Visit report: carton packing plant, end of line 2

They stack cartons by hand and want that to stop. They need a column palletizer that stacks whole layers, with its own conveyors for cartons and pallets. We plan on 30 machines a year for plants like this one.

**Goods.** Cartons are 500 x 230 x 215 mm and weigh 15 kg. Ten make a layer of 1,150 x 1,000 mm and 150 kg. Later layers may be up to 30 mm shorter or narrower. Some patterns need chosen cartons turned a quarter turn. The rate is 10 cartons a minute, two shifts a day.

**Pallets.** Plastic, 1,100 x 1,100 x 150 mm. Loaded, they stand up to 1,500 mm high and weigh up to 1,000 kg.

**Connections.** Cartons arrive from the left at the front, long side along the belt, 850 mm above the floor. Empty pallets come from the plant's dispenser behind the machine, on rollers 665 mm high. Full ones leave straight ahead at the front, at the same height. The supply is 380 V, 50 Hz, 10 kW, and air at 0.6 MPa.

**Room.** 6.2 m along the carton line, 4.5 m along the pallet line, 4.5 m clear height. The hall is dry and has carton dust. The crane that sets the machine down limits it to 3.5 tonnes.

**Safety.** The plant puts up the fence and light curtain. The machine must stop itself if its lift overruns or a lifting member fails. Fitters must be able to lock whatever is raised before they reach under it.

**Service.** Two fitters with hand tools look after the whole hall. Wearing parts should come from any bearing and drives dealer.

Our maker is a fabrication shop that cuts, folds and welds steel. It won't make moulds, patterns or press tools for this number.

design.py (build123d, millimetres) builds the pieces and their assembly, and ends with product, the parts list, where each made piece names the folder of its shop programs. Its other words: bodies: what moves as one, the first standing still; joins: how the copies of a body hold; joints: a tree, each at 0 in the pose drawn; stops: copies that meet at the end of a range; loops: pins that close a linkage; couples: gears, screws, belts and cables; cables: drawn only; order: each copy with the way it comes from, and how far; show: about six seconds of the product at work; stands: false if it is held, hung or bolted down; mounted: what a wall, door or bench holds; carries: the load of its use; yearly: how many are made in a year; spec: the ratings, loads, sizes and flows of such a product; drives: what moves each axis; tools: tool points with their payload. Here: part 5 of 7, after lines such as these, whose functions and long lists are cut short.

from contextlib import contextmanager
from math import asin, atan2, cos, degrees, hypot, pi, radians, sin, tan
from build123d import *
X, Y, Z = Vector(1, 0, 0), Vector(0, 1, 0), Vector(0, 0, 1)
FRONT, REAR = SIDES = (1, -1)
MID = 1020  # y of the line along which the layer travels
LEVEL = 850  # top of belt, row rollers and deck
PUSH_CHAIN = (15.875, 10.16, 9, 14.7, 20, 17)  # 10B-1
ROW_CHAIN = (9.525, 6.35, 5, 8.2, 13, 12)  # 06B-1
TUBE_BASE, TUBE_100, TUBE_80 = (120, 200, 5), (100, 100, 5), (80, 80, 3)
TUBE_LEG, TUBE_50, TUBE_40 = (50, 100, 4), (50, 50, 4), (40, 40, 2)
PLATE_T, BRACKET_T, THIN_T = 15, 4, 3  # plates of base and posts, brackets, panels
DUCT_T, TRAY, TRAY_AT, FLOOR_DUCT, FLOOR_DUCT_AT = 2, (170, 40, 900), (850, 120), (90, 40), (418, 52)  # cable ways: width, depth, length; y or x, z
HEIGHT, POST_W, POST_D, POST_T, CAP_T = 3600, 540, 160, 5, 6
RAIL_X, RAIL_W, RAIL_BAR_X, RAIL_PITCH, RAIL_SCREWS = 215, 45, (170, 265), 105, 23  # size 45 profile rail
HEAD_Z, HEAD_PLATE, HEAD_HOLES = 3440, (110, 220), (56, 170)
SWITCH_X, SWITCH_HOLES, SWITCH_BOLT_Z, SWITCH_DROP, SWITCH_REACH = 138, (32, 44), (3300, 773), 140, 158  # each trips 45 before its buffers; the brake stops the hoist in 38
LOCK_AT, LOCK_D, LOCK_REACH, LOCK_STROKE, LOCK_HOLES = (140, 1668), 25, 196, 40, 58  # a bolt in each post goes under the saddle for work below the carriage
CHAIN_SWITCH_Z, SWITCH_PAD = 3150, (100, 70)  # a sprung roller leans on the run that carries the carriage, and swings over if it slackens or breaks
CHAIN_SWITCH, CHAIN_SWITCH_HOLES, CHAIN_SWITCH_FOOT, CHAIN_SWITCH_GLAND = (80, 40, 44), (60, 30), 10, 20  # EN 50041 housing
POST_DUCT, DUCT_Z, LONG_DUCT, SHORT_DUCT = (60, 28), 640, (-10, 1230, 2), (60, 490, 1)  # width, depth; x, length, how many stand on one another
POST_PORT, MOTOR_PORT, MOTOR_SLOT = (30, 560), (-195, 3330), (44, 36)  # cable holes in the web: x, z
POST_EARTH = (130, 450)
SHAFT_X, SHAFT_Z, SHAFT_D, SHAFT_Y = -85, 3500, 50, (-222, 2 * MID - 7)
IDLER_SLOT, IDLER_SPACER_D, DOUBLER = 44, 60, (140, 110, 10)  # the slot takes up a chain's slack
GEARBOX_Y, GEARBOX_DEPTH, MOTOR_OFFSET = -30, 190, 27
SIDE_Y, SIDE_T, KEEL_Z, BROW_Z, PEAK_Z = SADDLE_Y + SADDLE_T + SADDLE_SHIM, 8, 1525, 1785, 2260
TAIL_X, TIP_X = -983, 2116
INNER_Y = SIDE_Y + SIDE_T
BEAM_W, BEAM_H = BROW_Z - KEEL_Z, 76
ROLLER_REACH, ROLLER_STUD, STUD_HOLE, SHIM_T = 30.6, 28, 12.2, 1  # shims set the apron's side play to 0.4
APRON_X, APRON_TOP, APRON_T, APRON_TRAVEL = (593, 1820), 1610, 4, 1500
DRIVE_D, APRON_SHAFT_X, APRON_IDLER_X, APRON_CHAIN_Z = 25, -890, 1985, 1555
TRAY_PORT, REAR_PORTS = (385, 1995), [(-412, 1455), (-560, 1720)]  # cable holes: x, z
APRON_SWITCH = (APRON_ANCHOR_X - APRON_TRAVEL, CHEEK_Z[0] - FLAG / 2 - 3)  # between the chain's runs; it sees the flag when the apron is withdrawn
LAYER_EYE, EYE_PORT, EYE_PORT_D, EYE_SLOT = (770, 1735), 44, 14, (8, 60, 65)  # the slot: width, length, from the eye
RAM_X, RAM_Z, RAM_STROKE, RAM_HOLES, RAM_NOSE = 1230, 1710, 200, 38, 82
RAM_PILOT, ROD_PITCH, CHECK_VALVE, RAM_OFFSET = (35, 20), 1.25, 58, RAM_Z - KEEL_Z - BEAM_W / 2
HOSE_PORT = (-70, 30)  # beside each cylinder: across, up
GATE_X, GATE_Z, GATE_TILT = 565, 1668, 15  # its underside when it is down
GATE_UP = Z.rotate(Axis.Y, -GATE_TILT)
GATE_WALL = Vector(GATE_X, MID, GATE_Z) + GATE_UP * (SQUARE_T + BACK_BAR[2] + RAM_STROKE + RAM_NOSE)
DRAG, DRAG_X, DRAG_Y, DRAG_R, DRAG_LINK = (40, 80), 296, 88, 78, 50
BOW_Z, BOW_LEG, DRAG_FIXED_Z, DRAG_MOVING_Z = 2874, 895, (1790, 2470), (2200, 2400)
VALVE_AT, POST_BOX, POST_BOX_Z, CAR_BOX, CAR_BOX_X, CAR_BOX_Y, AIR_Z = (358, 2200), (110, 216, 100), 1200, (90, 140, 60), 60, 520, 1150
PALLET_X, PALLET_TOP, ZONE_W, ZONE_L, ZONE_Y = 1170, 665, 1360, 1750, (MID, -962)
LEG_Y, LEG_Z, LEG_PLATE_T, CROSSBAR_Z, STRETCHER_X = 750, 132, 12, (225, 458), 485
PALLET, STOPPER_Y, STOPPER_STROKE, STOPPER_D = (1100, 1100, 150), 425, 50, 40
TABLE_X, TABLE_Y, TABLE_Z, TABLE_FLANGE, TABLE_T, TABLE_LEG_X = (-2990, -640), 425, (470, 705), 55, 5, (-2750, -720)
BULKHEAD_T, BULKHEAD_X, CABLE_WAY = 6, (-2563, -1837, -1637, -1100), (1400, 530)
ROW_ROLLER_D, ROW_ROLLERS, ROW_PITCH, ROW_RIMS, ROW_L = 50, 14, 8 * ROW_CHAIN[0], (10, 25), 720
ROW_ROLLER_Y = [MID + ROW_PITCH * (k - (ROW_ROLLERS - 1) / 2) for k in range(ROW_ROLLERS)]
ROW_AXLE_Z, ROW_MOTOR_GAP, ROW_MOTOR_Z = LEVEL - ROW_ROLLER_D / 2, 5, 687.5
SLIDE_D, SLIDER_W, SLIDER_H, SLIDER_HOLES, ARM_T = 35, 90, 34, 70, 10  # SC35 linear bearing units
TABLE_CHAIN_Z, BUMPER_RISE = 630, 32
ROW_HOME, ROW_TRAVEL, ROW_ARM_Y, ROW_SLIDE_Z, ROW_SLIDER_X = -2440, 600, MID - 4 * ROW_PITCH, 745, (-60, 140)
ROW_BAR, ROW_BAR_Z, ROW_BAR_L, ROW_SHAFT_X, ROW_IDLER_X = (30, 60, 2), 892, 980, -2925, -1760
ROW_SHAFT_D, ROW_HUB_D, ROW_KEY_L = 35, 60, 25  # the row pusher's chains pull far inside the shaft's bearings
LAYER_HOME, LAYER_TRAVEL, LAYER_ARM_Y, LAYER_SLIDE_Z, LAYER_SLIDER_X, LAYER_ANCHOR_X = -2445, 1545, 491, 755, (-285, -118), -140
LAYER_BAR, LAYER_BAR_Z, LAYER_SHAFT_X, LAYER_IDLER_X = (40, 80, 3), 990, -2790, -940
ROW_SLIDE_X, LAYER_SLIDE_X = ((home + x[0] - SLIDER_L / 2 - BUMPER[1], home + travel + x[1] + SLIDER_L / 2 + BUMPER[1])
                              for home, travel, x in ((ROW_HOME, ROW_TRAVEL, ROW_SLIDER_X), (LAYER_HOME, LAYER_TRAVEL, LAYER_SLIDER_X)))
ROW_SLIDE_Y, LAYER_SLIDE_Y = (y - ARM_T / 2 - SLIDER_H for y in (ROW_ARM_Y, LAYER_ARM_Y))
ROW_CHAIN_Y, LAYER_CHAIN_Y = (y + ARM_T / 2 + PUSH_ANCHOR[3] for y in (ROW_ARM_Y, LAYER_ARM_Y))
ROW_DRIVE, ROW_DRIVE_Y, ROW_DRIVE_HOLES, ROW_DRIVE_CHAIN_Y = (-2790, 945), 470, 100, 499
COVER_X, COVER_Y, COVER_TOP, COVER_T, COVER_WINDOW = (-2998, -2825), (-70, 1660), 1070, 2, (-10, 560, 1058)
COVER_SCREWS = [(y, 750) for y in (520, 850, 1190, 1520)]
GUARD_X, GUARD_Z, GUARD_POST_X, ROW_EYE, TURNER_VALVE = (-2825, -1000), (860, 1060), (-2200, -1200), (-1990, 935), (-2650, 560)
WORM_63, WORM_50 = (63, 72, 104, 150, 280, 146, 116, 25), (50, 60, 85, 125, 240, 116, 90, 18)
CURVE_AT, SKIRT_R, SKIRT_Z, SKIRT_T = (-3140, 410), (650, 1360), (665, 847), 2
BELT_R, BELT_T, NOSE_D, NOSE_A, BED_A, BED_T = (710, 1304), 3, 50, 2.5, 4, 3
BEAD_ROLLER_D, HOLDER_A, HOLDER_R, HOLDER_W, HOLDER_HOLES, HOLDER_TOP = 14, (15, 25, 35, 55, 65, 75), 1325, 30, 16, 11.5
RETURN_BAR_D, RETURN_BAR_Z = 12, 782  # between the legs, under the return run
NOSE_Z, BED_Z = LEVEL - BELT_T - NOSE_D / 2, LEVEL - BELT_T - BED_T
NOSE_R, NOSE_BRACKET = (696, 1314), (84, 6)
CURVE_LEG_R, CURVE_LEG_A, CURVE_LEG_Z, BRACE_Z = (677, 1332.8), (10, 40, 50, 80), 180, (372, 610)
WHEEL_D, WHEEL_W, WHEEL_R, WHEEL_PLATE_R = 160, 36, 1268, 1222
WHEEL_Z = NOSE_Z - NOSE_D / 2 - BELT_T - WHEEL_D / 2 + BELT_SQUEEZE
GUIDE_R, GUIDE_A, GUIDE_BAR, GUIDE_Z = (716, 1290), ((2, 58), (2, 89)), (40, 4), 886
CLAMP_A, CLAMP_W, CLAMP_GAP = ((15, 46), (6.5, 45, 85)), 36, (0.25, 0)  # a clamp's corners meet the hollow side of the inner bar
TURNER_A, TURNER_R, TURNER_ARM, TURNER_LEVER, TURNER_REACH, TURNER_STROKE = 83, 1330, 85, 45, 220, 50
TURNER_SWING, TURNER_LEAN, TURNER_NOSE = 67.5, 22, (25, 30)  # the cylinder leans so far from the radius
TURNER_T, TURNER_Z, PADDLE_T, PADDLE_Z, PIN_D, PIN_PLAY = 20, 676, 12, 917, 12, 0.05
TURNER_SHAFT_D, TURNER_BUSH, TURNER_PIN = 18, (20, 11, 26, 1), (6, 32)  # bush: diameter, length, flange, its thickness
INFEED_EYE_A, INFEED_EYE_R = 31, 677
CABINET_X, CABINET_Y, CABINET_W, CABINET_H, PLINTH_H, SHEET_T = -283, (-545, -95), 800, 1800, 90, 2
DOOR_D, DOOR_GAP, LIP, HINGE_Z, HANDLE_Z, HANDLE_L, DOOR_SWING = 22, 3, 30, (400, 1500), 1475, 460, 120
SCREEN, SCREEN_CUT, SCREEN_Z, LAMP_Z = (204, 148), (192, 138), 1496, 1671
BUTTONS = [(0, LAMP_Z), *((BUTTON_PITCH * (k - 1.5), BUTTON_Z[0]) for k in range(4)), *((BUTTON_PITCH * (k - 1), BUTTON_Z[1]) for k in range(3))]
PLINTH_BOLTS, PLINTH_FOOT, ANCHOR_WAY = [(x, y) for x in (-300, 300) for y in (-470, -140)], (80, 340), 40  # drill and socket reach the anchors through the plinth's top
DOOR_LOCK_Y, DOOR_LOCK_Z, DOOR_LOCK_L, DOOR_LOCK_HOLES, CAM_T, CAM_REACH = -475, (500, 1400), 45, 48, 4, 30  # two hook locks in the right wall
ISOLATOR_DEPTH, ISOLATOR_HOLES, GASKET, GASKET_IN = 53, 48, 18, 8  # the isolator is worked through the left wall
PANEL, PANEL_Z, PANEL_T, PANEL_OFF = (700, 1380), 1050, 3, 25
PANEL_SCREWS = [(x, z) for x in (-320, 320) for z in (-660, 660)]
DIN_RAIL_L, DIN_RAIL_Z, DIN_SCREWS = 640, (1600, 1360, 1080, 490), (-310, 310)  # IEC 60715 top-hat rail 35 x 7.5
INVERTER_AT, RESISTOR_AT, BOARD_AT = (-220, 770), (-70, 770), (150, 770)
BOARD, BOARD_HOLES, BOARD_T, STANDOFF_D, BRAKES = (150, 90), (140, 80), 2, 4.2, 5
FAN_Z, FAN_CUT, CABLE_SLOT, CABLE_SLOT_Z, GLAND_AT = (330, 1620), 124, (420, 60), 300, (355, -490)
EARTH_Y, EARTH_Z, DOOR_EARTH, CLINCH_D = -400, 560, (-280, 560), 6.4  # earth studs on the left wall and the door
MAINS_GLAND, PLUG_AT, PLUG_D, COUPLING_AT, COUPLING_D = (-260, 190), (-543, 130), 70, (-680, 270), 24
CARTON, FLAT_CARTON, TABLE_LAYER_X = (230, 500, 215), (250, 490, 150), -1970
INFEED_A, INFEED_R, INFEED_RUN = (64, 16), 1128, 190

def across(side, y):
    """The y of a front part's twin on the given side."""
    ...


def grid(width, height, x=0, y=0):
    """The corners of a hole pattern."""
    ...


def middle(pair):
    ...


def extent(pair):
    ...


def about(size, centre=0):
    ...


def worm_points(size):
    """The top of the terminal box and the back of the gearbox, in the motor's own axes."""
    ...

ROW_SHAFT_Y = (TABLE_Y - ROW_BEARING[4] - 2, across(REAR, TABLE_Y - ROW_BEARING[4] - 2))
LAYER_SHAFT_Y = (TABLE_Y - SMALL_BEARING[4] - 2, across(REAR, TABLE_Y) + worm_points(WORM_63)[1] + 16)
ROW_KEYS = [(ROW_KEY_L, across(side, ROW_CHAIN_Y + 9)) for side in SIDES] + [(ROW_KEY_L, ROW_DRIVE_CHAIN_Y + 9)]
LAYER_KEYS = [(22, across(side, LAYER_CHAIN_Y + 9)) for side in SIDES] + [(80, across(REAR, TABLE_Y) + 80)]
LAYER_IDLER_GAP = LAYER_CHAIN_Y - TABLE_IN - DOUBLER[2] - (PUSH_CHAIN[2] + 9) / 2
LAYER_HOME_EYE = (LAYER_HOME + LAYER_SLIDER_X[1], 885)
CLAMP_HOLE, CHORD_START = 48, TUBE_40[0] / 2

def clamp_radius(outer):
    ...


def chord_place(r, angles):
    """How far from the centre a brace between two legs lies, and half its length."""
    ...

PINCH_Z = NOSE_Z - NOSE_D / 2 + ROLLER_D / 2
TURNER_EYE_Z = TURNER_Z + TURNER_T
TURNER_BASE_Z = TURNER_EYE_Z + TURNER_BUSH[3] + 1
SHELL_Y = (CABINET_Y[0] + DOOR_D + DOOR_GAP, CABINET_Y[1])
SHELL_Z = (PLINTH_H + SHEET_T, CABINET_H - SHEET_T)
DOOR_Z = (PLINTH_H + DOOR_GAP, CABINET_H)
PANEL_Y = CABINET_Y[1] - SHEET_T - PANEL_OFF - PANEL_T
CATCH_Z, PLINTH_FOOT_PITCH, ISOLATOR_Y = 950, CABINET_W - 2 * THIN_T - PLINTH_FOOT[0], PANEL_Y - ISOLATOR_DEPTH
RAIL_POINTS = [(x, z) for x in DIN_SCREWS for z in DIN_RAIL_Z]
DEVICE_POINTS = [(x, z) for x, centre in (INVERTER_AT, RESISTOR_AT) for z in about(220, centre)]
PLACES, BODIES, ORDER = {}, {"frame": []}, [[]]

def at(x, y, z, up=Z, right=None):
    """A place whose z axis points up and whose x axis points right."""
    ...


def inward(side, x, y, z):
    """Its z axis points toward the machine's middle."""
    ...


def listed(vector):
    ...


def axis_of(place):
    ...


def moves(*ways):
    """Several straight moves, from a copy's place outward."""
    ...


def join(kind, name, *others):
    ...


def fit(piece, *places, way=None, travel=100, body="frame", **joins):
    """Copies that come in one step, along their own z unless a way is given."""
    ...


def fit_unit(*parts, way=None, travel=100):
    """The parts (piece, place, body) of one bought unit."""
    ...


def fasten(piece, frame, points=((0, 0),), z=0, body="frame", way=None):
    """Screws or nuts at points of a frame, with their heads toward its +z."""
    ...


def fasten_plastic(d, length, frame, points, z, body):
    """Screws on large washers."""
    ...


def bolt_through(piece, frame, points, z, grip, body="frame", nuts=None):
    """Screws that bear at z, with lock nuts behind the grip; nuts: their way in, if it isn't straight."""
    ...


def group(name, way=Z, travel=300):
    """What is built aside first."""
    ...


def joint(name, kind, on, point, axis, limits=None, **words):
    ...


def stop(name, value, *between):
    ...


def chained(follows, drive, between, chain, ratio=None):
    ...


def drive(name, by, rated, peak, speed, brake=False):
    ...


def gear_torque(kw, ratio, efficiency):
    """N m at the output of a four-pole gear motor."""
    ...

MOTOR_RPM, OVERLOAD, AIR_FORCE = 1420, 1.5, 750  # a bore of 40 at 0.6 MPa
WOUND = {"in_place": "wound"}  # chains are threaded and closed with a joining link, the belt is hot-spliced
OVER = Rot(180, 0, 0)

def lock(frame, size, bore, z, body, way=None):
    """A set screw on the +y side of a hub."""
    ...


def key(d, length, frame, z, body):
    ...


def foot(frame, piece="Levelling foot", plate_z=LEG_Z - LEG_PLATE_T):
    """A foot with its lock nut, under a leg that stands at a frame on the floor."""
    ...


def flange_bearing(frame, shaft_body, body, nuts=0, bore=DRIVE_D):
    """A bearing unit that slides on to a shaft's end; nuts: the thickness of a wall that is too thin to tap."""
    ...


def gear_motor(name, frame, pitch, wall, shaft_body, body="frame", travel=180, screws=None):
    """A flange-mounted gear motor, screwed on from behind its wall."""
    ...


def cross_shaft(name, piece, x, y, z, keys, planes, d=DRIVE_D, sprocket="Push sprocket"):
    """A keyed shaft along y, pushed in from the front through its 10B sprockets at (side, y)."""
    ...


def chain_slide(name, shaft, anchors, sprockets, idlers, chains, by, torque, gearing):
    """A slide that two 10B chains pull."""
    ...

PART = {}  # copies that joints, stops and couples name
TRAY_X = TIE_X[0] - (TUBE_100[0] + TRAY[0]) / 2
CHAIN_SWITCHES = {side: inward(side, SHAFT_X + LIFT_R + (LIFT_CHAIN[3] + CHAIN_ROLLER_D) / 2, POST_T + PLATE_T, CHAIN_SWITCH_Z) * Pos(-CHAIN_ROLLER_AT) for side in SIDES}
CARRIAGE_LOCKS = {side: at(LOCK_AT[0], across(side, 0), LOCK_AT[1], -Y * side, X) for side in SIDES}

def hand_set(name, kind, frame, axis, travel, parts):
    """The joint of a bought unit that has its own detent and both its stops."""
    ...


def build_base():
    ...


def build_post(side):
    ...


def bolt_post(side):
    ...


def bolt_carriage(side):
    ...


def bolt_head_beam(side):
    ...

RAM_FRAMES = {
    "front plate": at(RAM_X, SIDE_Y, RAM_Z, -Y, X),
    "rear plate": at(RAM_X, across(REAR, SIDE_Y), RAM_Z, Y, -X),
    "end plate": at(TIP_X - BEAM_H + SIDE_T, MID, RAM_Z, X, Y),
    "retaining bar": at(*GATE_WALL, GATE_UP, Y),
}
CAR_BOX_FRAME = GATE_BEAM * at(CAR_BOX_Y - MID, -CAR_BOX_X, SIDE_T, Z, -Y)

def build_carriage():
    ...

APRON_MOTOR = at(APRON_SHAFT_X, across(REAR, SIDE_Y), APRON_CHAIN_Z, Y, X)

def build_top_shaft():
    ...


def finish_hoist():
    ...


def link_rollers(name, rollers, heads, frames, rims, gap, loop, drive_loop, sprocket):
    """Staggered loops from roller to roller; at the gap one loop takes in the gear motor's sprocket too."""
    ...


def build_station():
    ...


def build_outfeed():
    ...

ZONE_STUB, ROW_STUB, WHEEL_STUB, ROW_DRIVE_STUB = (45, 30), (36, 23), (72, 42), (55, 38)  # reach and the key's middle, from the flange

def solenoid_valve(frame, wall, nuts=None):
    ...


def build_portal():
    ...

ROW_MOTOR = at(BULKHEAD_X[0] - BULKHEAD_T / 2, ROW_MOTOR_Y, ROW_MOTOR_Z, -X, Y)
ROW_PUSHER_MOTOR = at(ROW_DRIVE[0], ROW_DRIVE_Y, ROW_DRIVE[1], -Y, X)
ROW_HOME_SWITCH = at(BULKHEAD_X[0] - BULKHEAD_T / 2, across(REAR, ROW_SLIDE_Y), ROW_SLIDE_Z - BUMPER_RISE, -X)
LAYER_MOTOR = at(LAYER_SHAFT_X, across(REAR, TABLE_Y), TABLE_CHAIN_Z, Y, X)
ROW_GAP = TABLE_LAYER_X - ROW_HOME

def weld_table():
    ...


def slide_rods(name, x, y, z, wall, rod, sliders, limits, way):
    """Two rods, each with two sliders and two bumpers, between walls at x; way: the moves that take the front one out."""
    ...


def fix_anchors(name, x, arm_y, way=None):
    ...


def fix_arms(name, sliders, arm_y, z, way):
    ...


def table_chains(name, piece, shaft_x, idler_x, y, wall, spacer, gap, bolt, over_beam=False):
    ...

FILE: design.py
def build_table():
    weld_table()
    row_x, layer_x = [TABLE_LAYER_X + x for x in ROW_SLIDER_X], [LAYER_HOME + x for x in LAYER_SLIDER_X]
    inside = BULKHEAD_X[0] + BULKHEAD_T / 2, BULKHEAD_X[1] - BULKHEAD_T / 2
    row_sprockets = cross_shaft("row shaft", "Row shaft", ROW_SHAFT_X, ROW_SHAFT_Y, TABLE_CHAIN_Z, ROW_KEYS, [(FRONT, ROW_CHAIN_Y), (REAR, ROW_CHAIN_Y), (FRONT, ROW_DRIVE_CHAIN_Y)], ROW_SHAFT_D, "Row shaft sprocket")
    layer_sprockets = cross_shaft("layer shaft", "Layer shaft", LAYER_SHAFT_X, LAYER_SHAFT_Y, TABLE_CHAIN_Z, LAYER_KEYS, [(side, LAYER_CHAIN_Y) for side in SIDES])
    for name, x, d, sides in (("row shaft", ROW_SHAFT_X, ROW_SHAFT_D, SIDES), ("layer shaft", LAYER_SHAFT_X, DRIVE_D, [FRONT])):
        joint(name, "hinge", "frame", (x, MID, TABLE_CHAIN_Z), Y)
        for side in sides:
            flange_bearing(inward(side, x, TABLE_Y, TABLE_CHAIN_Z) * OVER, name, "frame", TABLE_T, d)
    layer_motor = gear_motor("Layer pusher", LAYER_MOTOR, WORM_63[6], TABLE_T, "layer shaft", screws=moves(-Y * 70, Z * 400))
    lock(LAYER_MOTOR, (6, 6), DRIVE_D, worm_points(WORM_63)[1] + 9, "layer shaft")

    body, hub = "row pusher motor", at(ROW_DRIVE[0], ROW_DRIVE_CHAIN_Y, ROW_DRIVE[1], Y, X)
    row_motor = gear_motor("Row pusher", ROW_PUSHER_MOTOR, ROW_DRIVE_HOLES, SIDE_T, body)
    key(DRIVE_D, 22, ROW_PUSHER_MOTOR, -ROW_DRIVE_STUB[1], body)
    pinion = fit("Push sprocket", hub, travel=40, body=body)
    lock(hub, (6, 12), DRIVE_D, PUSH_CHAIN[2] / 2 + 18 * 0.6, body)
    joint(body, "hinge", "frame", hub.position, Y)
    chained(body, "row shaft", [pinion, row_sprockets[2]], fit("Row drive chain", at(ROW_SHAFT_X, ROW_DRIVE_CHAIN_Y, TABLE_CHAIN_Z, -Y, X), way=WOUND))

    hub = ROW_MOTOR * Pos(0, 0, -BULKHEAD_T - ROW_RIMS[1])
    roller_motor = gear_motor("Row roller", ROW_MOTOR, WORM_50[6], BULKHEAD_T, "row rollers", travel=38)
    key(WORM_50[7], 22, ROW_MOTOR, -ROW_STUB[1], "row rollers")
    sprocket = fit("Row sprocket", hub, way=X, travel=40, body="row rollers")
    lock(hub, (5, 5), WORM_50[7], ROW_CHAIN[2] / 2 + 16 * 0.6, "row rollers")
    joint("row rollers", "hinge", "frame", hub.position, X)
    torque = gear_torque(0.55, 10, 0.82)
    drive("row rollers", roller_motor, torque, torque * OVERLOAD, MOTOR_RPM / 10 * 6)
    fit("Row home switch", ROW_HOME_SWITCH, travel=30)

    with group("layer pusher bar", moves(X * 200, Z * 450)):
        bar = fit("Layer bar", at(LAYER_HOME - LAYER_BAR[0] / 2, LAYER_ARM_Y + ARM_T / 2, LAYER_BAR_Z, Y, -X), body="layer pusher")
        for side in SIDES:
            fit("Layer arm", at(LAYER_HOME, across(side, LAYER_ARM_Y), 0), way=-Y * side, body="layer pusher", weld=bar)
    slide_rods("layer pusher", LAYER_SLIDE_X, LAYER_SLIDE_Y, LAYER_SLIDE_Z, ARM_T, "Layer slide rod", layer_x, (0, LAYER_TRAVEL), (-Y * 35, Z * 72, X * 150, Z * 300))
    fix_arms("layer pusher", layer_x, LAYER_ARM_Y, LAYER_SLIDE_Z, Z)
    layer_anchors = fix_anchors("layer pusher", LAYER_HOME + LAYER_ANCHOR_X, LAYER_ARM_Y, moves(-X * 50, Z * 400))

    frames, rollers, shells = [at(inside[0], y, ROW_AXLE_Z, X, Y) for y in ROW_ROLLER_Y], [f"row roller {k + 1}" for k in range(ROW_ROLLERS)], {}
    for k in reversed(range(ROW_ROLLERS)):
        way = moves(*[-Y * 60] * (k == ROW_ROLLERS - 1), Z * 56, X * 200, Z * 300)  # the last lies under the row stop
        shells[k], _ = fit_unit(("Row roller", frames[k], rollers[k]), ("Row spindle", frames[k], "frame"), way=way)
        joint(rollers[k], "hinge", "frame", frames[k].position, X)
    for x, up in zip(inside, (-X, X)):
        fit("Screw M8x20", *(at(x + up.X * BULKHEAD_T, y, ROW_AXLE_Z, up) for y in ROW_ROLLER_Y), way=moves(X * 40, -Z * 450) if up.X > 0 else up, travel=22)
    slide_rods("row pusher", ROW_SLIDE_X, ROW_SLIDE_Y, ROW_SLIDE_Z, BULKHEAD_T, "Row slide rod", row_x, (-ROW_GAP, ROW_TRAVEL - ROW_GAP), (Y * 188, -Z * 90, X * 1900))
    with group("row pusher bar", moves(-X * 60, Z * 450)):
        bar = fit("Row bar", at(TABLE_LAYER_X - ROW_BAR[0] / 2, MID - ROW_BAR_L / 2, ROW_BAR_Z, Y, -X), body="row pusher")
        fit("Row arm", *(at(TABLE_LAYER_X, across(side, ROW_ARM_Y), 0) for side in SIDES), way=-Z, travel=200, body="row pusher", weld=bar)
    fix_arms("row pusher", row_x, ROW_ARM_Y, ROW_SLIDE_Z, -Z)
    row_anchors = fix_anchors("row pusher", row_x[0], ROW_ARM_Y)
    link_rollers("row rollers", rollers, shells, frames, ROW_RIMS[::-1], ROW_MOTOR_GAP, "Row loop", "Row drive loop", sprocket)

    idlers, chains = table_chains("row", "Row pusher chain", ROW_SHAFT_X, ROW_IDLER_X, ROW_CHAIN_Y, SIDE_T, "Short spacer", 5, "Bolt M16x60", over_beam=True)
    chain_slide("row pusher", "row shaft", row_anchors, row_sprockets, idlers, chains, row_motor, gear_torque(0.75, 25, 0.95), 25)
    idlers, chains = table_chains("layer", "Layer pusher chain", LAYER_SHAFT_X, LAYER_IDLER_X, LAYER_CHAIN_Y, TABLE_T + DOUBLER[2], "Layer idler spacer", LAYER_IDLER_GAP, "Bolt M16x130")
    chain_slide("layer pusher", "layer shaft", layer_anchors, layer_sprockets, idlers, chains, layer_motor, gear_torque(0.75, 25, 0.76), 25)

    fit("Photo-eye", *(at(x, COVER_Y[1] + THIN_T, z, Y) for x, z in (ROW_EYE, LAYER_HOME_EYE)), travel=30)
    solenoid_valve(at(TURNER_VALVE[0], TABLE_Y, TURNER_VALVE[1], -Y, X), TABLE_T, moves(Y * 70, -Z * 450))
    with group("drive cover", Z, 400):
        hood = fit("Drive cover", at(0, 0, 0))
        fit("Nip guard", at(COVER_X[1], COVER_WINDOW[1] + COVER_T, COVER_WINDOW[2] + COVER_T), way=X, weld=hood)
        back = fit("Cover back", at(COVER_X[0], 0, 0), way=-X, weld=hood)
        for y, way in zip(COVER_Y, (-Y, Y)):
            fit("Cover end", at(0, y + way.Y * COVER_T / 2, 0), way=way, weld=[hood, back])
    fit("Screw M6x10", *(at(COVER_X[0], y, z, -X) for y, z in COVER_SCREWS), travel=12)


CURVE = at(*CURVE_AT, 0, Z, -Y)


def ray(angle):
    """x points away from the curve's centre, y with the belt."""
    return CURVE * Rot(0, 0, angle)


OUTWARD, ONWARD = Plane(ray(45)).x_dir, Plane(ray(45)).y_dir
TURNER = ray(TURNER_A) * Pos(TURNER_R, 0, 0)
TURNER_CRANK = TURNER * Rot(0, 0, TURNER_LEAN + 90 + TURNER_SWING / 2)
TURNER_EYE = TURNER_CRANK * Pos(TURNER_LEVER, 0, TURNER_EYE_Z) * Rot(0, 0, -90 - TURNER_SWING / 2) * Pos(-TURNER_REACH, 0, 0)
BELT_MOTOR = ray(45) * at(WHEEL_PLATE_R - BULKHEAD_T, 0, WHEEL_Z, -X, -Z)
INFEED_EYE = ray(INFEED_EYE_A) * Pos(INFEED_EYE_R, 0, BED_Z + BED_T)


def weld_curve():
    bed = fit("Bed", CURVE * Pos(0, 0, BED_Z))
    legs, radials = {}, {}
    for a in CURVE_LEG_A:
        for r in CURVE_LEG_R:
            frame = ray(a) * Pos(r, 0, CURVE_LEG_Z)
            legs[r, a] = fit("Guard leg" if r == CURVE_LEG_R[1] and a in CURVE_LEG_A[1:3] else "Curve leg", frame, way=-Z, weld=bed)
            fit("Curve leg plate", frame, way=-Z, weld=legs[r, a])
        heights = BRACE_Z if a in CURVE_LEG_A[::3] else BRACE_Z[:1]
        radials[a] = fit("Radial brace", *(ray(a) * at(CURVE_LEG_R[0] + TUBE_50[0] / 2, 0, z, X, Y) for z in heights), way=-Z, travel=150, weld=[legs[r, a] for r in CURVE_LEG_R])
    inner, outer = CURVE_LEG_R
    for piece, r, first in (("Outer chord", outer, 0), ("Outer chord", outer, 2), ("Inner chord", inner, 0), ("Inner chord", inner, 2), ("Middle chord", outer, 1)):
        angles = CURVE_LEG_A[first:first + 2]
        reach, half = chord_place(r, angles)
        fit(piece, ray(middle(angles)) * at(reach, -half - CHORD_START, BRACE_Z[0], Y, X), way=-Z, travel=260, weld=[legs[r, a] for a in angles])
    fit("Wheel motor plate", ray(45) * Pos(WHEEL_PLATE_R - BULKHEAD_T, 0, 0), way=moves(Z * 5, -ONWARD * 330, OUTWARD * 600), weld=[radials[a] for a in CURVE_LEG_A[1:3]])
    for a in CURVE_LEG_A:
        fit("Return bar", ray(a) * at(inner + TUBE_50[0] / 2, 0, RETURN_BAR_Z, X, Y), way=Plane(ray(a)).y_dir * (1 if a > 45 else -1), travel=50, weld=[legs[r, a] for r in CURVE_LEG_R])
    fit("Pinch lug", ray(45) * Pos(WHEEL_R - 16, 0, 0), way=OUTWARD, weld=bed)
    fit("Weld nut M6", *(ray(a) * Pos(clamp_radius(1), 0, BED_Z) * OVER for a in CLAMP_A[1]), travel=20, weld=bed)
    for a, way in ((NOSE_A, Y), (90 - NOSE_A, -Y)):
        fit("Nose bracket", *(ray(a) * at(r, 0, NOSE_Z, X, way) for r in (NOSE_R[0] - NOSE_BRACKET[1] / 2, NOSE_R[1] + NOSE_BRACKET[1] / 2)), way=-Z, weld=bed)
    skirt = fit("Outer skirt", CURVE, weld=bed, travel=200)
    fit("Exit plate", CURVE, way=Y, weld=[skirt, fit("Inner skirt", CURVE, weld=bed, travel=200)])
    fit("Motor guard", CURVE, way=OUTWARD, weld=skirt)
    last = CURVE_LEG_A[-1]
    PART["turner base"] = fit("Turner base", ray(last) * Pos(outer, 0, TURNER_BASE_Z), way=-Z, weld=legs[outer, last])
    PART["pivot boss"] = fit("Pivot boss", TURNER * Pos(0, 0, BED_Z + BED_T), weld=bed)
    fit("Anchor boss", TURNER_EYE * OVER, way=Plane(ray(last)).y_dir, travel=50, weld=radials[last][1])
    fit("Eye stand", INFEED_EYE, weld=bed)
    for a in CURVE_LEG_A:
        for r in CURVE_LEG_R:
            foot(ray(a) * Pos(r, 0, 0), "Levelling stud", CURVE_LEG_Z - LEG_PLATE_T)


def build_turner():
    crank, paddle, eye = TURNER_CRANK * Pos(0, 0, TURNER_Z), TURNER * Rot(0, 0, 180 + TURNER_SWING) * Pos(0, 0, PADDLE_Z), TURNER_EYE
    fit("Turner bush", TURNER * Pos(0, 0, TURNER_BASE_Z) * OVER, travel=20, press=PART["turner base"])
    fit("Turner bush", TURNER * Pos(0, 0, PADDLE_Z - TURNER_BUSH[3]), travel=20, press=PART["pivot boss"])
    with group("turner arm", Z, 260):
        shaft = fit("Turner shaft", crank, body="turner")
        fit("Turner paddle", paddle, travel=30, body="turner", weld=shaft)
        fit("Turner nose", paddle * Pos(TURNER_ARM, 0, PADDLE_T), body="turner")
        fasten_plastic(8, 40, paddle, [(TURNER_ARM, 0)], PADDLE_T + TURNER_NOSE[1], "turner")
    lever = fit("Turner crank", crank, way=-Z, travel=40, body="turner")
    fit("Spring pin", crank * at(0, -TURNER_PIN[1] / 2, TURNER_T / 2, Y), travel=TURNER_PIN[1] + 1, body="turner", press=[lever, shaft])
    pin, from_below = eye * Pos(TURNER_REACH, 0, 0), moves(Z * 24, Y * 70, -Z * 400)
    parts = fit_unit(("Turner cylinder", eye, "turner cylinder"), ("Turner rod", eye, "turner rod"), way=from_below)
    fit("Shoulder screw", eye, way=from_below)
    fit("Shoulder screw", pin, way=from_below, body="turner")
    joint("turner", "hinge", "frame", crank.position, Z, (-TURNER_SWING, 0))
    joint("turner cylinder", "hinge", "frame", eye.position, Z, (0, 2))
    joint("turner rod", "slide", "turner cylinder", eye.position, Plane(eye).x_dir, (0, TURNER_STROKE))
    for value in (0, TURNER_STROKE):
        stop("turner rod", value, *parts[::-1])
    drive("turner rod", parts, 480, 480, 80)
    PART["turner loop"] = {"between": ["turner rod", "turner"], "at": listed(pin.position), "axis": [0, 0, 1]}


def build_curve():
    weld_curve()
    pinch = ray(45) * at(WHEEL_R - 16, 0, PINCH_Z, X)
    fit("Track roller", pinch, way=moves(OUTWARD * (ROLLER_STUD + 2), -Z * 100, -OUTWARD * 20, -Z * 520))
    fit("Lock nut M12", pinch * Pos(0, 0, -SIDE_T) * OVER, travel=30)
    hub = ray(45) * at(WHEEL_R, 0, WHEEL_Z, -X, -Z)
    fit("Drive wheel", hub, way=-Z, travel=520, body="belt drive")
    with group("belt motor", moves(-OUTWARD * 80, -ONWARD * 400, -OUTWARD * 90, -Z * 420)):
        motor = fit_unit(("Belt gear motor", BELT_MOTOR, "frame"), ("Belt output", BELT_MOTOR, "belt drive"))
        key(WORM_50[7], 22, BELT_MOTOR, -WHEEL_STUB[1], "belt drive")
    for point in grid(WORM_50[6], WORM_50[6]):
        fasten("Bolt M8x16", BELT_MOTOR * OVER, [point], BULKHEAD_T)
    lock(hub, (6, 10), WORM_50[7], WHEEL_W / 2 + 7, "belt drive")
    joint("belt drive", "hinge", "frame", hub.position, -axis_of(hub))
    torque = gear_torque(0.37, 25, 0.72)
    drive("belt drive", motor, torque, torque * OVERLOAD, MOTOR_RPM / 25 * 6)
    for name, a in (("entry roller", NOSE_A), ("exit roller", 90 - NOSE_A)):
        frame = ray(a) * at(NOSE_R[0], 0, NOSE_Z, X, Y)
        fit_unit(("Nose roller", frame, name), ("Nose spindle", frame, "frame"), way=-Z)
        fasten("Bolt M8x20", frame * OVER, z=NOSE_BRACKET[1])
        fasten("Bolt M8x20", frame, z=extent(NOSE_R) + NOSE_BRACKET[1])
        joint(name, "hinge", "frame", frame.position, axis_of(frame))
    for a in HOLDER_A:
        seat = ray(a) * Pos(HOLDER_R, 0, BED_Z + BED_T)
        fit("Lower bead holder", seat, way=-Z, travel=200)
        fit("Upper bead holder", seat, travel=40)
        fasten("Screw M6x25", seat, [(0, y) for y in about(HOLDER_HOLES)], HOLDER_TOP)

    for outer, name in enumerate(("Inner", "Outer")):
        way = 1 if outer else -1
        clamps = [ray(a) * at(GUIDE_R[outer] + way * (GUIDE_BAR[1] + CLAMP_GAP[outer]), 0, BED_Z + BED_T, Z, X * way) for a in CLAMP_A[outer]]
        with group(f"{name.lower()} guide", Z, 80):
            bar = fit(f"{name} guide bar", CURVE * Pos(0, 0, GUIDE_Z))
            for frame in clamps:
                fit("Guide clamp", frame, way=Plane(frame).x_dir, weld=bar)
            fit(f"{name} wear strip", CURVE * Pos(0, 0, GUIDE_Z), way={"turn": {"at": [*CURVE_AT, 0], "axis": [0, 0, 1], "angle": -extent(GUIDE_A[outer]) - 2}, "from": [0, 0, 1], "travel": 80}, clamp=bar)
        for a in CLAMP_A[outer]:
            seat = ray(a) * Pos(clamp_radius(outer), 0, BED_Z + BED_T + BRACKET_T)
            if outer:
                fit("Star knob", seat, travel=20)
            else:
                bolt_through("Screw M6x16", seat, [(0, 0)], 0, BED_T + BRACKET_T, nuts=moves(-Z * 200, Plane(seat).x_dir * 60, -Z * 500))
    build_turner()
    fit("Photo-eye", INFEED_EYE * at(0, 0, 86, -X), travel=30)
    fit("Belt", CURVE * Pos(0, 0, NOSE_Z), way=WOUND)


PANEL_FRAME = at(CABINET_X, PANEL_Y, 0, -Y, X)
SWITCHGEAR = {  # width, height, depth, poles; then rail and places along it
    "Isolator": ((70, 100, 80, 4), 0, [-255]),
    "Main breaker": ((54, 90, 76, 3), 0, [-180]),
    "Breaker": ((54, 90, 76, 3), 0, [-124 + 56 * k for k in range(3)]),
    "Control breaker": ((54, 90, 76, 3), 0, [70]),
    "Power supply": ((64, 124, 115, 4), 0, [240]),
    "PLC": ((150, 100, 80, 16), 1, [-215]),
    "IO module": ((70, 100, 80, 10), 1, [-103, -31]),
    "Safety relay": ((68, 100, 115, 8), 1, [60]),
    "Contactor": ((55, 84, 95, 4), 1, [150, 210]),
    "Inverter": ((72, 150, 140, 3), 2, [-240 + 80 * k for k in range(7)]),
    "Terminal strip": ((480, 56, 50, 40), 3, [0]),
}
HOIST_INVERTER, RESISTOR = (110, 200, 170), (70, 200, 50)
PANEL_BUTTONS = ["Power lamp", "Fault lamp", "Start button", "Stop button", "Mode selector", "Emergency stop", "Reset button", "Jog selector"]


def build_panel():
    plate = fit("Mounting panel", PANEL_FRAME)
    fit("Standoff", *(PANEL_FRAME * Pos(x, y, -PANEL_T) for x, y in grid(*BOARD_HOLES, *BOARD_AT)), way=Y, travel=15, press=plate)
    fit("Clinch nut", *(PANEL_FRAME * Pos(x, y, -PANEL_T) * OVER for x, y in RAIL_POINTS + DEVICE_POINTS), travel=15, press=plate)
    rails = fit("DIN rail", *(PANEL_FRAME * Pos(0, z, 0) for z in DIN_RAIL_Z))
    fasten("Screw M5x8", PANEL_FRAME, RAIL_POINTS, 1)
    for piece, (_, rail, places) in SWITCHGEAR.items():
        for x in places:
            fit(piece, PANEL_FRAME * Pos(x, DIN_RAIL_Z[rail], 0), way=X, travel=DIN_RAIL_L, clamp=rails[rail])
    for piece, (x, z) in (("Hoist inverter", INVERTER_AT), ("Braking resistor", RESISTOR_AT)):
        fit(piece, PANEL_FRAME * Pos(x, z, 0))
    fasten("Screw M5x10", PANEL_FRAME, DEVICE_POINTS, 4)
    fit("Brake board", PANEL_FRAME * Pos(*BOARD_AT, 12 - PANEL_T))
    fasten("Screw M3x8", PANEL_FRAME, grid(*BOARD_HOLES, *BOARD_AT), 12 - PANEL_T + BOARD_T)


CABINET, (CABINET_LEFT, CABINET_RIGHT) = at(CABINET_X, 0, 0), about(CABINET_W, CABINET_X)
HINGE_PIN, DOOR_LOCKS = (CABINET_LEFT - 8, SHELL_Y[0] - DOOR_GAP / 2), dict(zip(("lower door lock", "upper door lock"), DOOR_LOCK_Z))


def build_plinth():
    """It is anchored to the floor before the cabinet is set on it."""
    plinth = fit("Plinth", at(CABINET_X, middle(CABINET_Y), PLINTH_H, -Z, X))
    fit("Weld nut M10", *(CABINET * Pos(x, y, PLINTH_H - THIN_T) * OVER for x, y in PLINTH_BOLTS), weld=plinth)
    fit("Plinth foot", *(at(x, middle(CABINET_Y), 0) for x in about(PLINTH_FOOT_PITCH, CABINET_X)), way=-Z, weld=plinth)

def build_cabinet():
    left, right = CABINET_LEFT, CABINET_RIGHT
    shell = fit("Cabinet shell", CABINET)
    fit("Cabinet floor", CABINET * Pos(0, 0, PLINTH_H), way=-Z, weld=shell)
    fit("Cabinet roof", at(CABINET_X, 0, CABINET_H, -Z, -X), way=Z, weld=shell)
    fit("Panel stud", *(at(CABINET_X + x, CABINET_Y[1] - SHEET_T, PANEL_Z + z, -Y) for x, z in PANEL_SCREWS), weld=shell)
    fit("Earth stud", at(left + SHEET_T, EARTH_Y, EARTH_Z, X), weld=shell)
    PART["hinge pins"] = fit("Hinge pin leaf", *(at(*HINGE_PIN, z) for z in HINGE_Z), way=-X, weld=shell)
    with group("mounting panel", -Y, 460):
        build_panel()
    fasten("Screw M8x16", PANEL_FRAME, [(x, PANEL_Z + z) for x, z in PANEL_SCREWS])
    for piece, z in zip(("Filter fan", "Outlet filter"), FAN_Z):
        fit(piece, at(left, middle(SHELL_Y), z, -X), clamp=shell)
    fit("Cable entry", at(CABINET_X, CABINET_Y[1], CABLE_SLOT_Z, Y, X), travel=10, clamp=shell)
    seat = at(left, ISOLATOR_Y, DIN_RAIL_Z[0], -X, Z)
    hand_set("isolator", "hinge", seat, -X, 90, fit_unit(("Isolator plate", seat, "frame"), ("Isolator handle", seat, "isolator"), travel=130))
    bolt_through("Screw M5x20", seat, grid(ISOLATOR_HOLES, ISOLATOR_HOLES), 8, 8 + SHEET_T, nuts=moves(X * 45, -Y * 420))
    seat, past_lip = at(right - SHEET_T, SHELL_Y[0] + 8, CATCH_Z, -X, Z), moves(-X * 60, -Y * 120)
    PART["door catch"] = fit("Door catch", seat, way=past_lip)
    bolt_through("Screw M5x16", seat * OVER, [(x, -30) for x in about(44)], SHEET_T, SHEET_T + 4, nuts=past_lip)
    for name, z in DOOR_LOCKS.items():
        seat = at(right - SHEET_T, DOOR_LOCK_Y, z, -X, -Y)
        PART[name] = fit_unit(("Door lock", seat, "frame"), ("Lock cam", seat, name), way=past_lip)
        hand_set(name, "hinge", seat, -X, 90, PART[name])
        fasten("Screw M5x8", seat * OVER, [(0, y) for y in about(DOOR_LOCK_HOLES)], SHEET_T)
    seat = CABINET * Pos(*GLAND_AT, CABINET_H)
    fit("Gland", seat, travel=15)
    fit("Gland nut", seat * OVER * Pos(0, 0, SHEET_T), way=moves(-Z * 45, -X * 40, -Y * 100))
    seat = at(CABINET_X + MAINS_GLAND[0], CABINET_Y[1], MAINS_GLAND[1], Y)
    fit("Mains gland", seat, travel=15)
    fit("Mains gland nut", seat * OVER * Pos(0, 0, SHEET_T), travel=460)


def hang_door():
    """The locks stand open meanwhile; their cams are set aside for it"""
    cams = [PART[name][1] for name in DOOR_LOCKS]
    with group("door", {**moves(Z * 35, -Y * 300), "aside": dict.fromkeys(cams, listed(-X * 70))}):
        pan_ = at(CABINET_X, CABINET_Y[0], middle(DOOR_Z), Y, X)
        door = fit("Door", pan_, body="door")
        sockets = fit("Hinge socket leaf", *(at(*HINGE_PIN, z) for z in HINGE_Z), way=-X, body="door", weld=door)
        keepers = fit("Lock keeper", *(at(CABINET_RIGHT - SHEET_T - DOOR_LOCK_L - CAM_T / 2, DOOR_LOCK_Y, z, Z, -Y) for z in DOOR_LOCK_Z), way=Y, body="door", weld=door)
        face = at(CABINET_X, CABINET_Y[0], 0, -Y, X)
        fit("Earth stud", face * Pos(*DOOR_EARTH, -SHEET_T) * OVER, body="door", weld=door)
        screen, glass = fit_unit(("Touchscreen", face * Pos(0, SCREEN_Z, 0), "door"), ("Screen glass", face * Pos(0, SCREEN_Z, 0), "door"))
        join("clamp", screen, door)
        join("glue", glass, screen)
        for piece, point in zip(PANEL_BUTTONS, BUTTONS):
            fit(piece, face * Pos(*point, 0), travel=15, body="door")
        fit("Contact block", *(face * Pos(*point, -SHEET_T) * OVER for point in BUTTONS), travel=15, body="door")
        seat = at(CABINET_RIGHT, CABINET_Y[0] + 14, HANDLE_Z, X, Z)
        fit("Door handle", seat, body="door")
        fasten("Screw M5x12", seat * OVER, [(x, 0) for x in about(HANDLE_L)], SHEET_T, "door")
        fit("Door gasket", pan_, body="door", glue=door)
    joint("door", "hinge", "frame", (*HINGE_PIN, HINGE_Z[0]), -Z, (0, DOOR_SWING), holds_by=[cams[0], keepers[0]], after=dict.fromkeys(DOOR_LOCKS, 90), lifts_off=True)
    stop("door", 0, door, PART["door catch"])
    stop("door", DOOR_SWING, sockets[0], PART["hinge pins"][0])


PALLET_Y = STOPPER_Y + STOPPER_D / 2 + 1 + PALLET[1] / 2
LAYER_DROP = APRON_TOP - (PALLET_TOP + PALLET[2] + CARTON[2])
LAYER_PUSH = LAYER_HOME + LAYER_TRAVEL - TABLE_LAYER_X
NOSE_REACH = TURNER_R - TURNER_ARM
CORNER_A = degrees(asin((FLAT_CARTON[1] + TURNER_NOSE[0]) / 2 / NOSE_REACH))  # by which a carton's middle trails the nose that it meets
TO_NOSE_A = TURNER_A - CORNER_A - INFEED_A[0]
TO_NOSE = 2 * NOSE_REACH * sin(radians(TO_NOSE_A / 2))


def load_work():
    """The pallet and the cartons only lie where they are. Each moves on a straight slide of its own, and the first carton swings round
    the turner's nose"""
    with group("loaded pallet", -Y, 3600):
        pallet = fit("Pallet", at(PALLET_X, PALLET_Y, PALLET_TOP), body="pallet")
        fit("Full layer", at(PALLET_X, MID, PALLET_TOP + PALLET[2]), body="pallet", rests=pallet)
    joint("pallet", "slide", "frame", (PALLET_X, PALLET_Y, PALLET_TOP), -Y, (0, extent(ZONE_Y[::-1])), loose=True, after={"apron": -APRON_TRAVEL, "carried layer": LAYER_DROP})
    fit("Full layer", at(PALLET_X, MID, APRON_TOP), travel=700, body="carried layer")
    joint("carried layer", "slide", "pallet", (PALLET_X, MID, APRON_TOP), -Z, (0, LAYER_DROP), loose=True, after={"apron": -APRON_TRAVEL})
    fit("Forming layer", at(TABLE_LAYER_X + 2 * CARTON[0], MID, LEVEL), travel=300, body="forming layer")
    joint("forming layer", "slide", "frame", (TABLE_LAYER_X, MID, LEVEL), X, (0, LAYER_PUSH), loose=True)
    for name, a in zip(("first carton", "second carton"), INFEED_A):
        fit("Flat carton", ray(a) * Pos(INFEED_R, 0, LEVEL), body=name)
    corner = ray(TURNER_A - TO_NOSE_A) * Pos(NOSE_REACH, 0, LEVEL)
    joint("first carton", "turn-slide", "frame", corner.position, Plane(ray(TURNER_A - TO_NOSE_A / 2)).y_dir, {"slide": (0, TO_NOSE), "turn": (-INFEED_A[0], TO_NOSE_A)}, about=listed(Z), loose=True, after={"first carton.slide": TO_NOSE})
    joint("second carton", "slide", "frame", PLACES["Flat carton"][1].position, Plane(ray(INFEED_A[1] + CORNER_A + degrees(INFEED_RUN / INFEED_R / 2))).y_dir, (0, INFEED_RUN), loose=True)


build_base()
with group("front post", Z, 60):
    build_post(FRONT)
bolt_post(FRONT)
with group("top shaft", Y, 500):
    build_top_shaft()
with group("station", Z, 900):
    build_station()
with group("carriage", Y, 400):
    build_carriage()
bolt_carriage(FRONT)
with group("head beam", Y, 200):
    head_beam = fit("Head beam", at(RAIL_X, POST_D + PLATE_T, HEAD_Z, Y, -X))
    for side_ in SIDES:
        fit("Head plate", inward(side_, RAIL_X, POST_D, HEAD_Z), way=-Y * side_, weld=head_beam)
bolt_head_beam(FRONT)
with group("rear post", Y, 600):
    build_post(REAR)
bolt_post(REAR)
bolt_head_beam(REAR)
bolt_carriage(REAR)
finish_hoist()
with group("portal", Y):
    build_portal()
with group("outfeed", -Y):
    build_outfeed()
with group("table", -X, 600):
    build_table()
with group("curve", -Y, 600):
    build_curve()
with group("plinth", -Y):
    build_plinth()
with group("cabinet", Z, 100):
    build_cabinet()
fasten("Bolt M10x25", CABINET, PLINTH_BOLTS, SHELL_Z[0], way=moves(Z * 60, -Y * 450))
hang_door()
fit("Mains plug", at(*PLUG_AT, PLUG_D / 2, Y), way=Z)
fit("Air coupling", at(*COUPLING_AT, COUPLING_D / 2, Y), way=Z)
load_work()


# ---------------------------------------------------------------- cables and hoses

CABLES, BEND = [], 4  # bend radius in diameters
POWER, SIGNAL, HOSE, CORE_WIRE, EARTH = "black rubber", "grey plastic", "#2f8fe0 plastic", "#1c3f9a plastic", "#8fbf2a plastic"
MOTOR_CABLE, SENSOR_CABLE, MAIN_HOSE, THIN_HOSE = 9, 5, 10, 6
_ = None


def cable(d, finish, *route):
    """Straight runs with round bends. A coordinate given as _ stays as it was, a fourth number is the bend's radius,
    and a body's name carries the points that follow it."""
    corners, body = [], "frame"
    for item in route:
        if isinstance(item, str):
            body = item
        else:
            values = list(item)
            point = Vector(*(list(corners[-1][1])[k] if values[k] is None else values[k] for k in range(3)))
            corners.append((body, point, values[3] if values[3:] else BEND * d))
    runs = [b[1] - a[1] for a, b in zip(corners, corners[1:])]
    through = [(*corners[0][:2], runs[0])]
    for k, ((body, point, radius), before, after) in enumerate(zip(corners[1:], runs, runs[1:])):
        room = min(before.length * (0.49 if k else 0.95), after.length * (0.49 if k < len(runs) - 2 else 0.95))
        lead = min(radius * tan(radians(before.get_angle(after)) / 2), room)
        through += [(body, point - before.normalized() * lead, before), (body, point + after.normalized() * lead, after)][lead < 0.1:]
    through.append((*corners[-1][:2], runs[-1]))
    CABLES.append({"d": d, "finish": finish, "through": [[body, [round(v, 1) for v in point], listed(way.normalized())] for body, point, way in through]})


def on(frame, *points):
    return [(frame * Pos(*point)).position for point in points]


def to_motor(frame, size, lead=90):
    """The last run into a worm gear motor's terminal box."""
    centres, half, width, d, length = size[:5]
    x, z = half + length * 0.08 + d * 0.7, 30 + width / 2 + d * 0.66
    return on(frame, (x + lead, centres, z), (x, centres, z))


def to_sensor(frame, lead=40):
    return on(frame, (0, 0, 32 + lead), (0, 0, 32))


def to_chain_switch(side):
    """The last run into a chain switch's gland."""
    return on(CHAIN_SWITCHES[side], *((CHAIN_SWITCH[0] / 2 + CHAIN_SWITCH_GLAND + lead, 0, CHAIN_SWITCH[2] / 2) for lead in (40, 0)))


def to_lock(side):
    """The last runs into the switch of a carriage lock, from below."""
    return on(CARRIAGE_LOCKS[side], (-32, -70 * side, 27), (-32, -12 * side, 27))


BACK_LANE, SLOT_LANES = -57, iter(range(-187, 200, 13))
STRIP_LOW = DIN_RAIL_Z[3] - SWITCHGEAR["Terminal strip"][0][1] / 2


def from_cabinet():
    """From the next field terminal out through the slot in the cabinet's back."""
    return [(CABINET_X + next(SLOT_LANES), PANEL_Y - 28, STRIP_LOW), (_, _, CABLE_SLOT_Z), (_, BACK_LANE, _)]


def from_air_unit(k):
    return [(-POST_W / 2 - 48 + 16 * k, POST_D / 2 - 70, AIR_Z), (_, -30, _), (_, _, 460 + 60 * k)]


def wire_table():
    """Over the base, along the tray and through the bulkheads."""
    def trunk(k, d, start=None):
        start = start or [*from_cabinet(), (_, 240, _)]
        return [*start, (TRAY_X - 68 + 15 * k, 340, 290), (_, 470, TRAY_AT[1] + DUCT_T + d / 2), (_, CABLE_WAY[0] - 63 + 14 * k, _), (-820, _, _), (-960, _, CABLE_WAY[1]), (-2612 - 11 * k, _, _)]

    under, (valve_x, valve_z) = TABLE_Z[0] - 40, TURNER_VALVE
    forward, belt, eye = [(_, 620, _), (_, 500, under)], to_motor(BELT_MOTOR, WORM_50), to_sensor(INFEED_EYE * at(0, 0, 86, -X))
    cable(MOTOR_CABLE, POWER, *trunk(0, MOTOR_CABLE), *forward, (_, 300, _), (belt[0].X, belt[0].Y, _), belt[1])
    cable(SENSOR_CABLE, SIGNAL, *trunk(1, SENSOR_CABLE), *forward, (_, 300, _), (eye[0].X, eye[0].Y, _), *eye)
    cable(SENSOR_CABLE, SIGNAL, *trunk(2, SENSOR_CABLE), *forward, (_, TABLE_Y - 11, _), (_, _, valve_z - 30))
    cable(MAIN_HOSE, HOSE, *trunk(3, MAIN_HOSE, [*from_air_unit(0), (-345, 240, 360)]), *forward, (_, TABLE_Y - 34, _), (_, _, valve_z - 42))
    cable(MOTOR_CABLE, POWER, *trunk(4, MOTOR_CABLE), (_, 700, _), (-2704, 600, _), (_, _, ROW_DRIVE[1] + 80), (_, ROW_DRIVE_Y - 210, _), (ROW_DRIVE[0] + 39, _, _))
    entry = to_motor(ROW_MOTOR, WORM_50, 190)
    cable(MOTOR_CABLE, POWER, *trunk(5, MOTOR_CABLE)[:-1], (entry[0].X, _, _), (_, _, entry[0].Z), entry[1])
    cable(SENSOR_CABLE, SIGNAL, *trunk(6, SENSOR_CABLE), (_, _, ROW_SLIDE_Z - BUMPER_RISE), *to_sensor(ROW_HOME_SWITCH, 80))
    for k, (x, z) in ((7, ROW_EYE), (8, LAYER_HOME_EYE)):
        end = to_sensor(at(x, COVER_Y[1] + THIN_T, z, Y))
        cable(SENSOR_CABLE, SIGNAL, *trunk(k, SENSOR_CABLE)[:-1], (-2570 - 10 * k, _, _), (_, _, under - 10 * k + 70), (_, end[0].Y, _), (-2300 - 10 * k, _, _), (_, _, z), *end)
    entry = to_motor(LAYER_MOTOR, WORM_63, 200)
    cable(MOTOR_CABLE, POWER, *trunk(9, MOTOR_CABLE)[:-1], (-2670, _, _), (_, _, under + 14), (_, entry[0].Y, _), (entry[0].X, _, _), *entry)
    for k, along in enumerate((36, TURNER_STROKE + 102)):
        bend = on(TURNER_EYE, (along, 60, 70), (along, 0, 70), (along, 0, 36))
        cable(THIN_HOSE, HOSE, (valve_x - 4 + 8 * k, TABLE_Y - 34, valve_z + 42), (_, _, SKIRT_Z[0] - 20), (bend[0].X, bend[0].Y, _), bend[0], "turner cylinder", *bend[1:])


def wire_post():
    """Up the ducts inside the front post, and through the drag chain."""
    in_duct = POST_T + POST_DUCT[1] - 10

    def riser(x):
        return [*from_cabinet(), (_, _, 385), (x, BACK_LANE, POST_PORT[1] - 85), (_, _, POST_PORT[1]), (_, in_duct, _)]

    gland, long_x, short_x = (SHAFT_X + MOTOR_OFFSET - 72, GEARBOX_Y - 225, SHAFT_Z - 230), LONG_DUCT[0], SHORT_DUCT[0]
    cable(13, POWER, *riser(long_x - 10), (_, _, MOTOR_PORT[1]), (MOTOR_PORT[0] - 8, _, _), (_, -140, _), (_, *gland[1:]), gland)
    to_switch, to_box = [(SWITCH_X, _, _), (_, POST_T + SWITCH_REACH - 32, _)], [(140, _, _), (200, DRAG_Y, _), (POST_W / 2, _, _)]
    cable(SENSOR_CABLE, SIGNAL, *riser(long_x + 12), (_, _, SWITCH_BOLT_Z[0] - SWITCH_DROP), *to_switch)
    end = to_chain_switch(FRONT)
    cable(SENSOR_CABLE, SIGNAL, *riser(long_x + 20), (_, _, CHAIN_SWITCH_Z), (end[0].X, _, _), *end)
    end, past_plate, beam_side, tie = to_chain_switch(REAR), RAIL_X - HEAD_PLATE[0] / 2 - 15, RAIL_X - (TUBE_100[0] + SENSOR_CABLE) / 2, POST_D + 140
    along_beam = [(_, tie - 100, _), (beam_side, tie, _), (_, across(REAR, tie), _), (past_plate, across(REAR, tie - 100), _)]  # tied to the head beam
    cable(SENSOR_CABLE, SIGNAL, *riser(long_x + 3), (_, _, HEAD_Z - 30), (past_plate, _, _), *along_beam, (_, end[0].Y, _), (end[0].X, _, _), *end)
    cable(6, EARTH, *riser(middle((long_x, short_x)))[:-1], (_, 44, _), (_, _, POST_EARTH[1] + 60), (POST_EARTH[0], POST_T + 6, _), (_, _, POST_EARTH[1] + 6))
    cable(11, POWER, *riser(short_x - 16), (_, _, POST_BOX_Z + 14), *to_box)
    cable(12, POWER, *riser(short_x), (_, _, POST_BOX_Z), *to_box)
    cable(MAIN_HOSE, HOSE, *from_air_unit(2)[:2], (_, _, 700), (short_x + 16, BACK_LANE + 14, _), (_, _, POST_PORT[1]), (_, in_duct, _), (_, _, POST_BOX_Z - 14), *to_box)
    cable(SENSOR_CABLE, SIGNAL, *riser(short_x + 34), (_, _, SWITCH_BOLT_Z[1] + SWITCH_DROP), *to_switch)
    cable(SENSOR_CABLE, SIGNAL, *from_cabinet(), (_, _, 360), (LOCK_AT[0] - 30, CABINET_Y[1] + SENSOR_CABLE / 2 + 1, 440), (_, _, LOCK_AT[1] - 160), *to_lock(FRONT))
    cable(12, HOSE, (-POST_W / 2 - 32, POST_D / 2 + 115, AIR_Z - 15), (_, _, 440), (COUPLING_AT[0], _, _), (_, _, COUPLING_D / 2), (_, COUPLING_AT[1], _))

    def drag(y):
        top = BOW_Z + DRAG_R
        return [(DRAG_X, y, POST_BOX_Z + POST_BOX[1] / 2), (_, _, DRAG_FIXED_Z[0]), "drag bow", (_, _, top, DRAG_R), (DRAG_X + 2 * DRAG_R, _, _, DRAG_R), "hoist", (_, _, DRAG_MOVING_Z[0])]

    entry, (port_x, port_z) = to_motor(APRON_MOTOR, WORM_63, 200), REAR_PORTS[0]
    cable(11, POWER, *drag(DRAG_Y - 22), (_, _, 2050), (358, SIDE_Y - 22, 1722, 500), (392, _, KEEL_Z - 40), (_, 330, _), (port_x, _, port_z), (_, entry[0].Y, _), *entry)
    cable(12, POWER, *drag(DRAG_Y), (_, _, 2120), (TRAY_PORT[0] + 50, 130, TRAY_PORT[1]), (_, 330, _), *on(CAR_BOX_FRAME, *((-24, -CAR_BOX[1] / 2 - lead, 40) for lead in (50, 0))))
    cable(MAIN_HOSE, HOSE, *drag(DRAG_Y + 22), (_, _, 2110), (_, SIDE_Y - 11, _), (_, _, VALVE_AT[1] - 16), (VALVE_AT[0] + 55, _, _))


def wire_carriage():
    """The gate beam is the cable tray; each cylinder takes two hoses and the lead of its reed switches."""
    tray, over = TRAY_PORT[1], 2070
    ram_x = GATE_WALL.X - (over - GATE_WALL.Z) * tan(radians(GATE_TILT))
    sockets = iter([(x, y) for y in (-50, -20, 10, 40) for x in (-20, 20)])

    def from_box(y, z, lane=_):
        socket = on(CAR_BOX_FRAME, (*next(sockets), CAR_BOX[2]))[0]
        return ["hoist", socket, socket + GATE_UP * (z - socket.Z) / GATE_UP.Z, *[(lane, CAR_BOX_Y + 140, _)] * bool(lane), (_, y, _)]

    def from_valve(valve, k):
        return ["hoist", (VALVE_AT[0] - 30 + 20 * valve, SIDE_Y - 40 + 12 * k, VALVE_AT[1] - 42), (_, _, tray - 6 + 12 * k)]

    cable(7, SIGNAL, *from_box(300, over + 40), (TRAY_PORT[0] + 28, _, tray + 8), (_, SIDE_Y - 11 - 45, _), (_, _, 2090), (VALVE_AT[0] + 44, SIDE_Y - 11, 2130), (_, _, VALVE_AT[1] - 30))
    for name, valve in (("front plate", 3), ("end plate", 2), ("retaining bar", 1), ("rear plate", 0)):
        frame, side = RAM_FRAMES[name], REAR if name == "rear plate" else FRONT
        for k, along in enumerate((15, RAM_STROKE + 90, 70)):
            lane, rise = across(side, INNER_Y + (28 if name != "end plate" else 52) + 7 * k), 6.5 * (1 - k)
            d, finish, height = (THIN_HOSE, HOSE, 33) if k < 2 else (4, SIGNAL, 10)
            if name == "retaining bar":
                end = on(frame, (0, 110 + 10 * k, along), (0, CHECK_VALVE if k < 2 else 23, along))
                start = [*from_valve(valve, k), (_, MID - 140, _), (_, MID - 60, end[0].Z)] if k < 2 else from_box(MID - 140, over + 10, ram_x - 70)
                cable(d, finish, *start, *end)
                continue
            start = [*from_valve(valve, k), (_, lane, _), (_, _, over + 20 + rise + 30 * (valve == 2))] if k < 2 else from_box(lane, over + 12 + 30 * (valve == 2), ram_x + 50 if side == REAR else _)
            hand = -1 if name == "rear plate" else 1  # the hose port lies on the same side of both side plates
            port = (HOSE_PORT[0] * hand, HOSE_PORT[1] + rise)
            inside = [(620, _, _), (1000, _, RAM_Z + HOSE_PORT[1] + rise + 24 * (valve == 2))] + [(TIP_X - BEAM_H - 36, _, _)] * (name == "end plate")
            turn = on(frame, (*port, -44))[0]
            inside += [turn] if name == "end plate" else [(turn.X, _, turn.Z)]
            cable(d, finish, *start, *inside, *on(frame, (*port, along + 22 * (k == 0)), (-hand * (7 if k < 2 else 21), height, along)))
    eye = to_sensor(at(LAYER_EYE[0], SIDE_Y, LAYER_EYE[1], -Y), 24)
    cable(SENSOR_CABLE, SIGNAL, *from_box(INNER_Y + 90, over), (590, _, _), (LAYER_EYE[0] - EYE_PORT, INNER_Y + 40, LAYER_EYE[1]), (_, eye[0].Y, _), *eye)
    end, (port_x, port_z) = to_sensor(at(APRON_SWITCH[0], across(REAR, SIDE_Y), APRON_SWITCH[1], Y), 24), REAR_PORTS[1]
    cable(SENSOR_CABLE, SIGNAL, *from_box(across(REAR, INNER_Y + 60), over - 8, ram_x - 76), (230, _, _), (170, _, 1900), (port_x, _, port_z), (_, end[0].Y, _), *end)
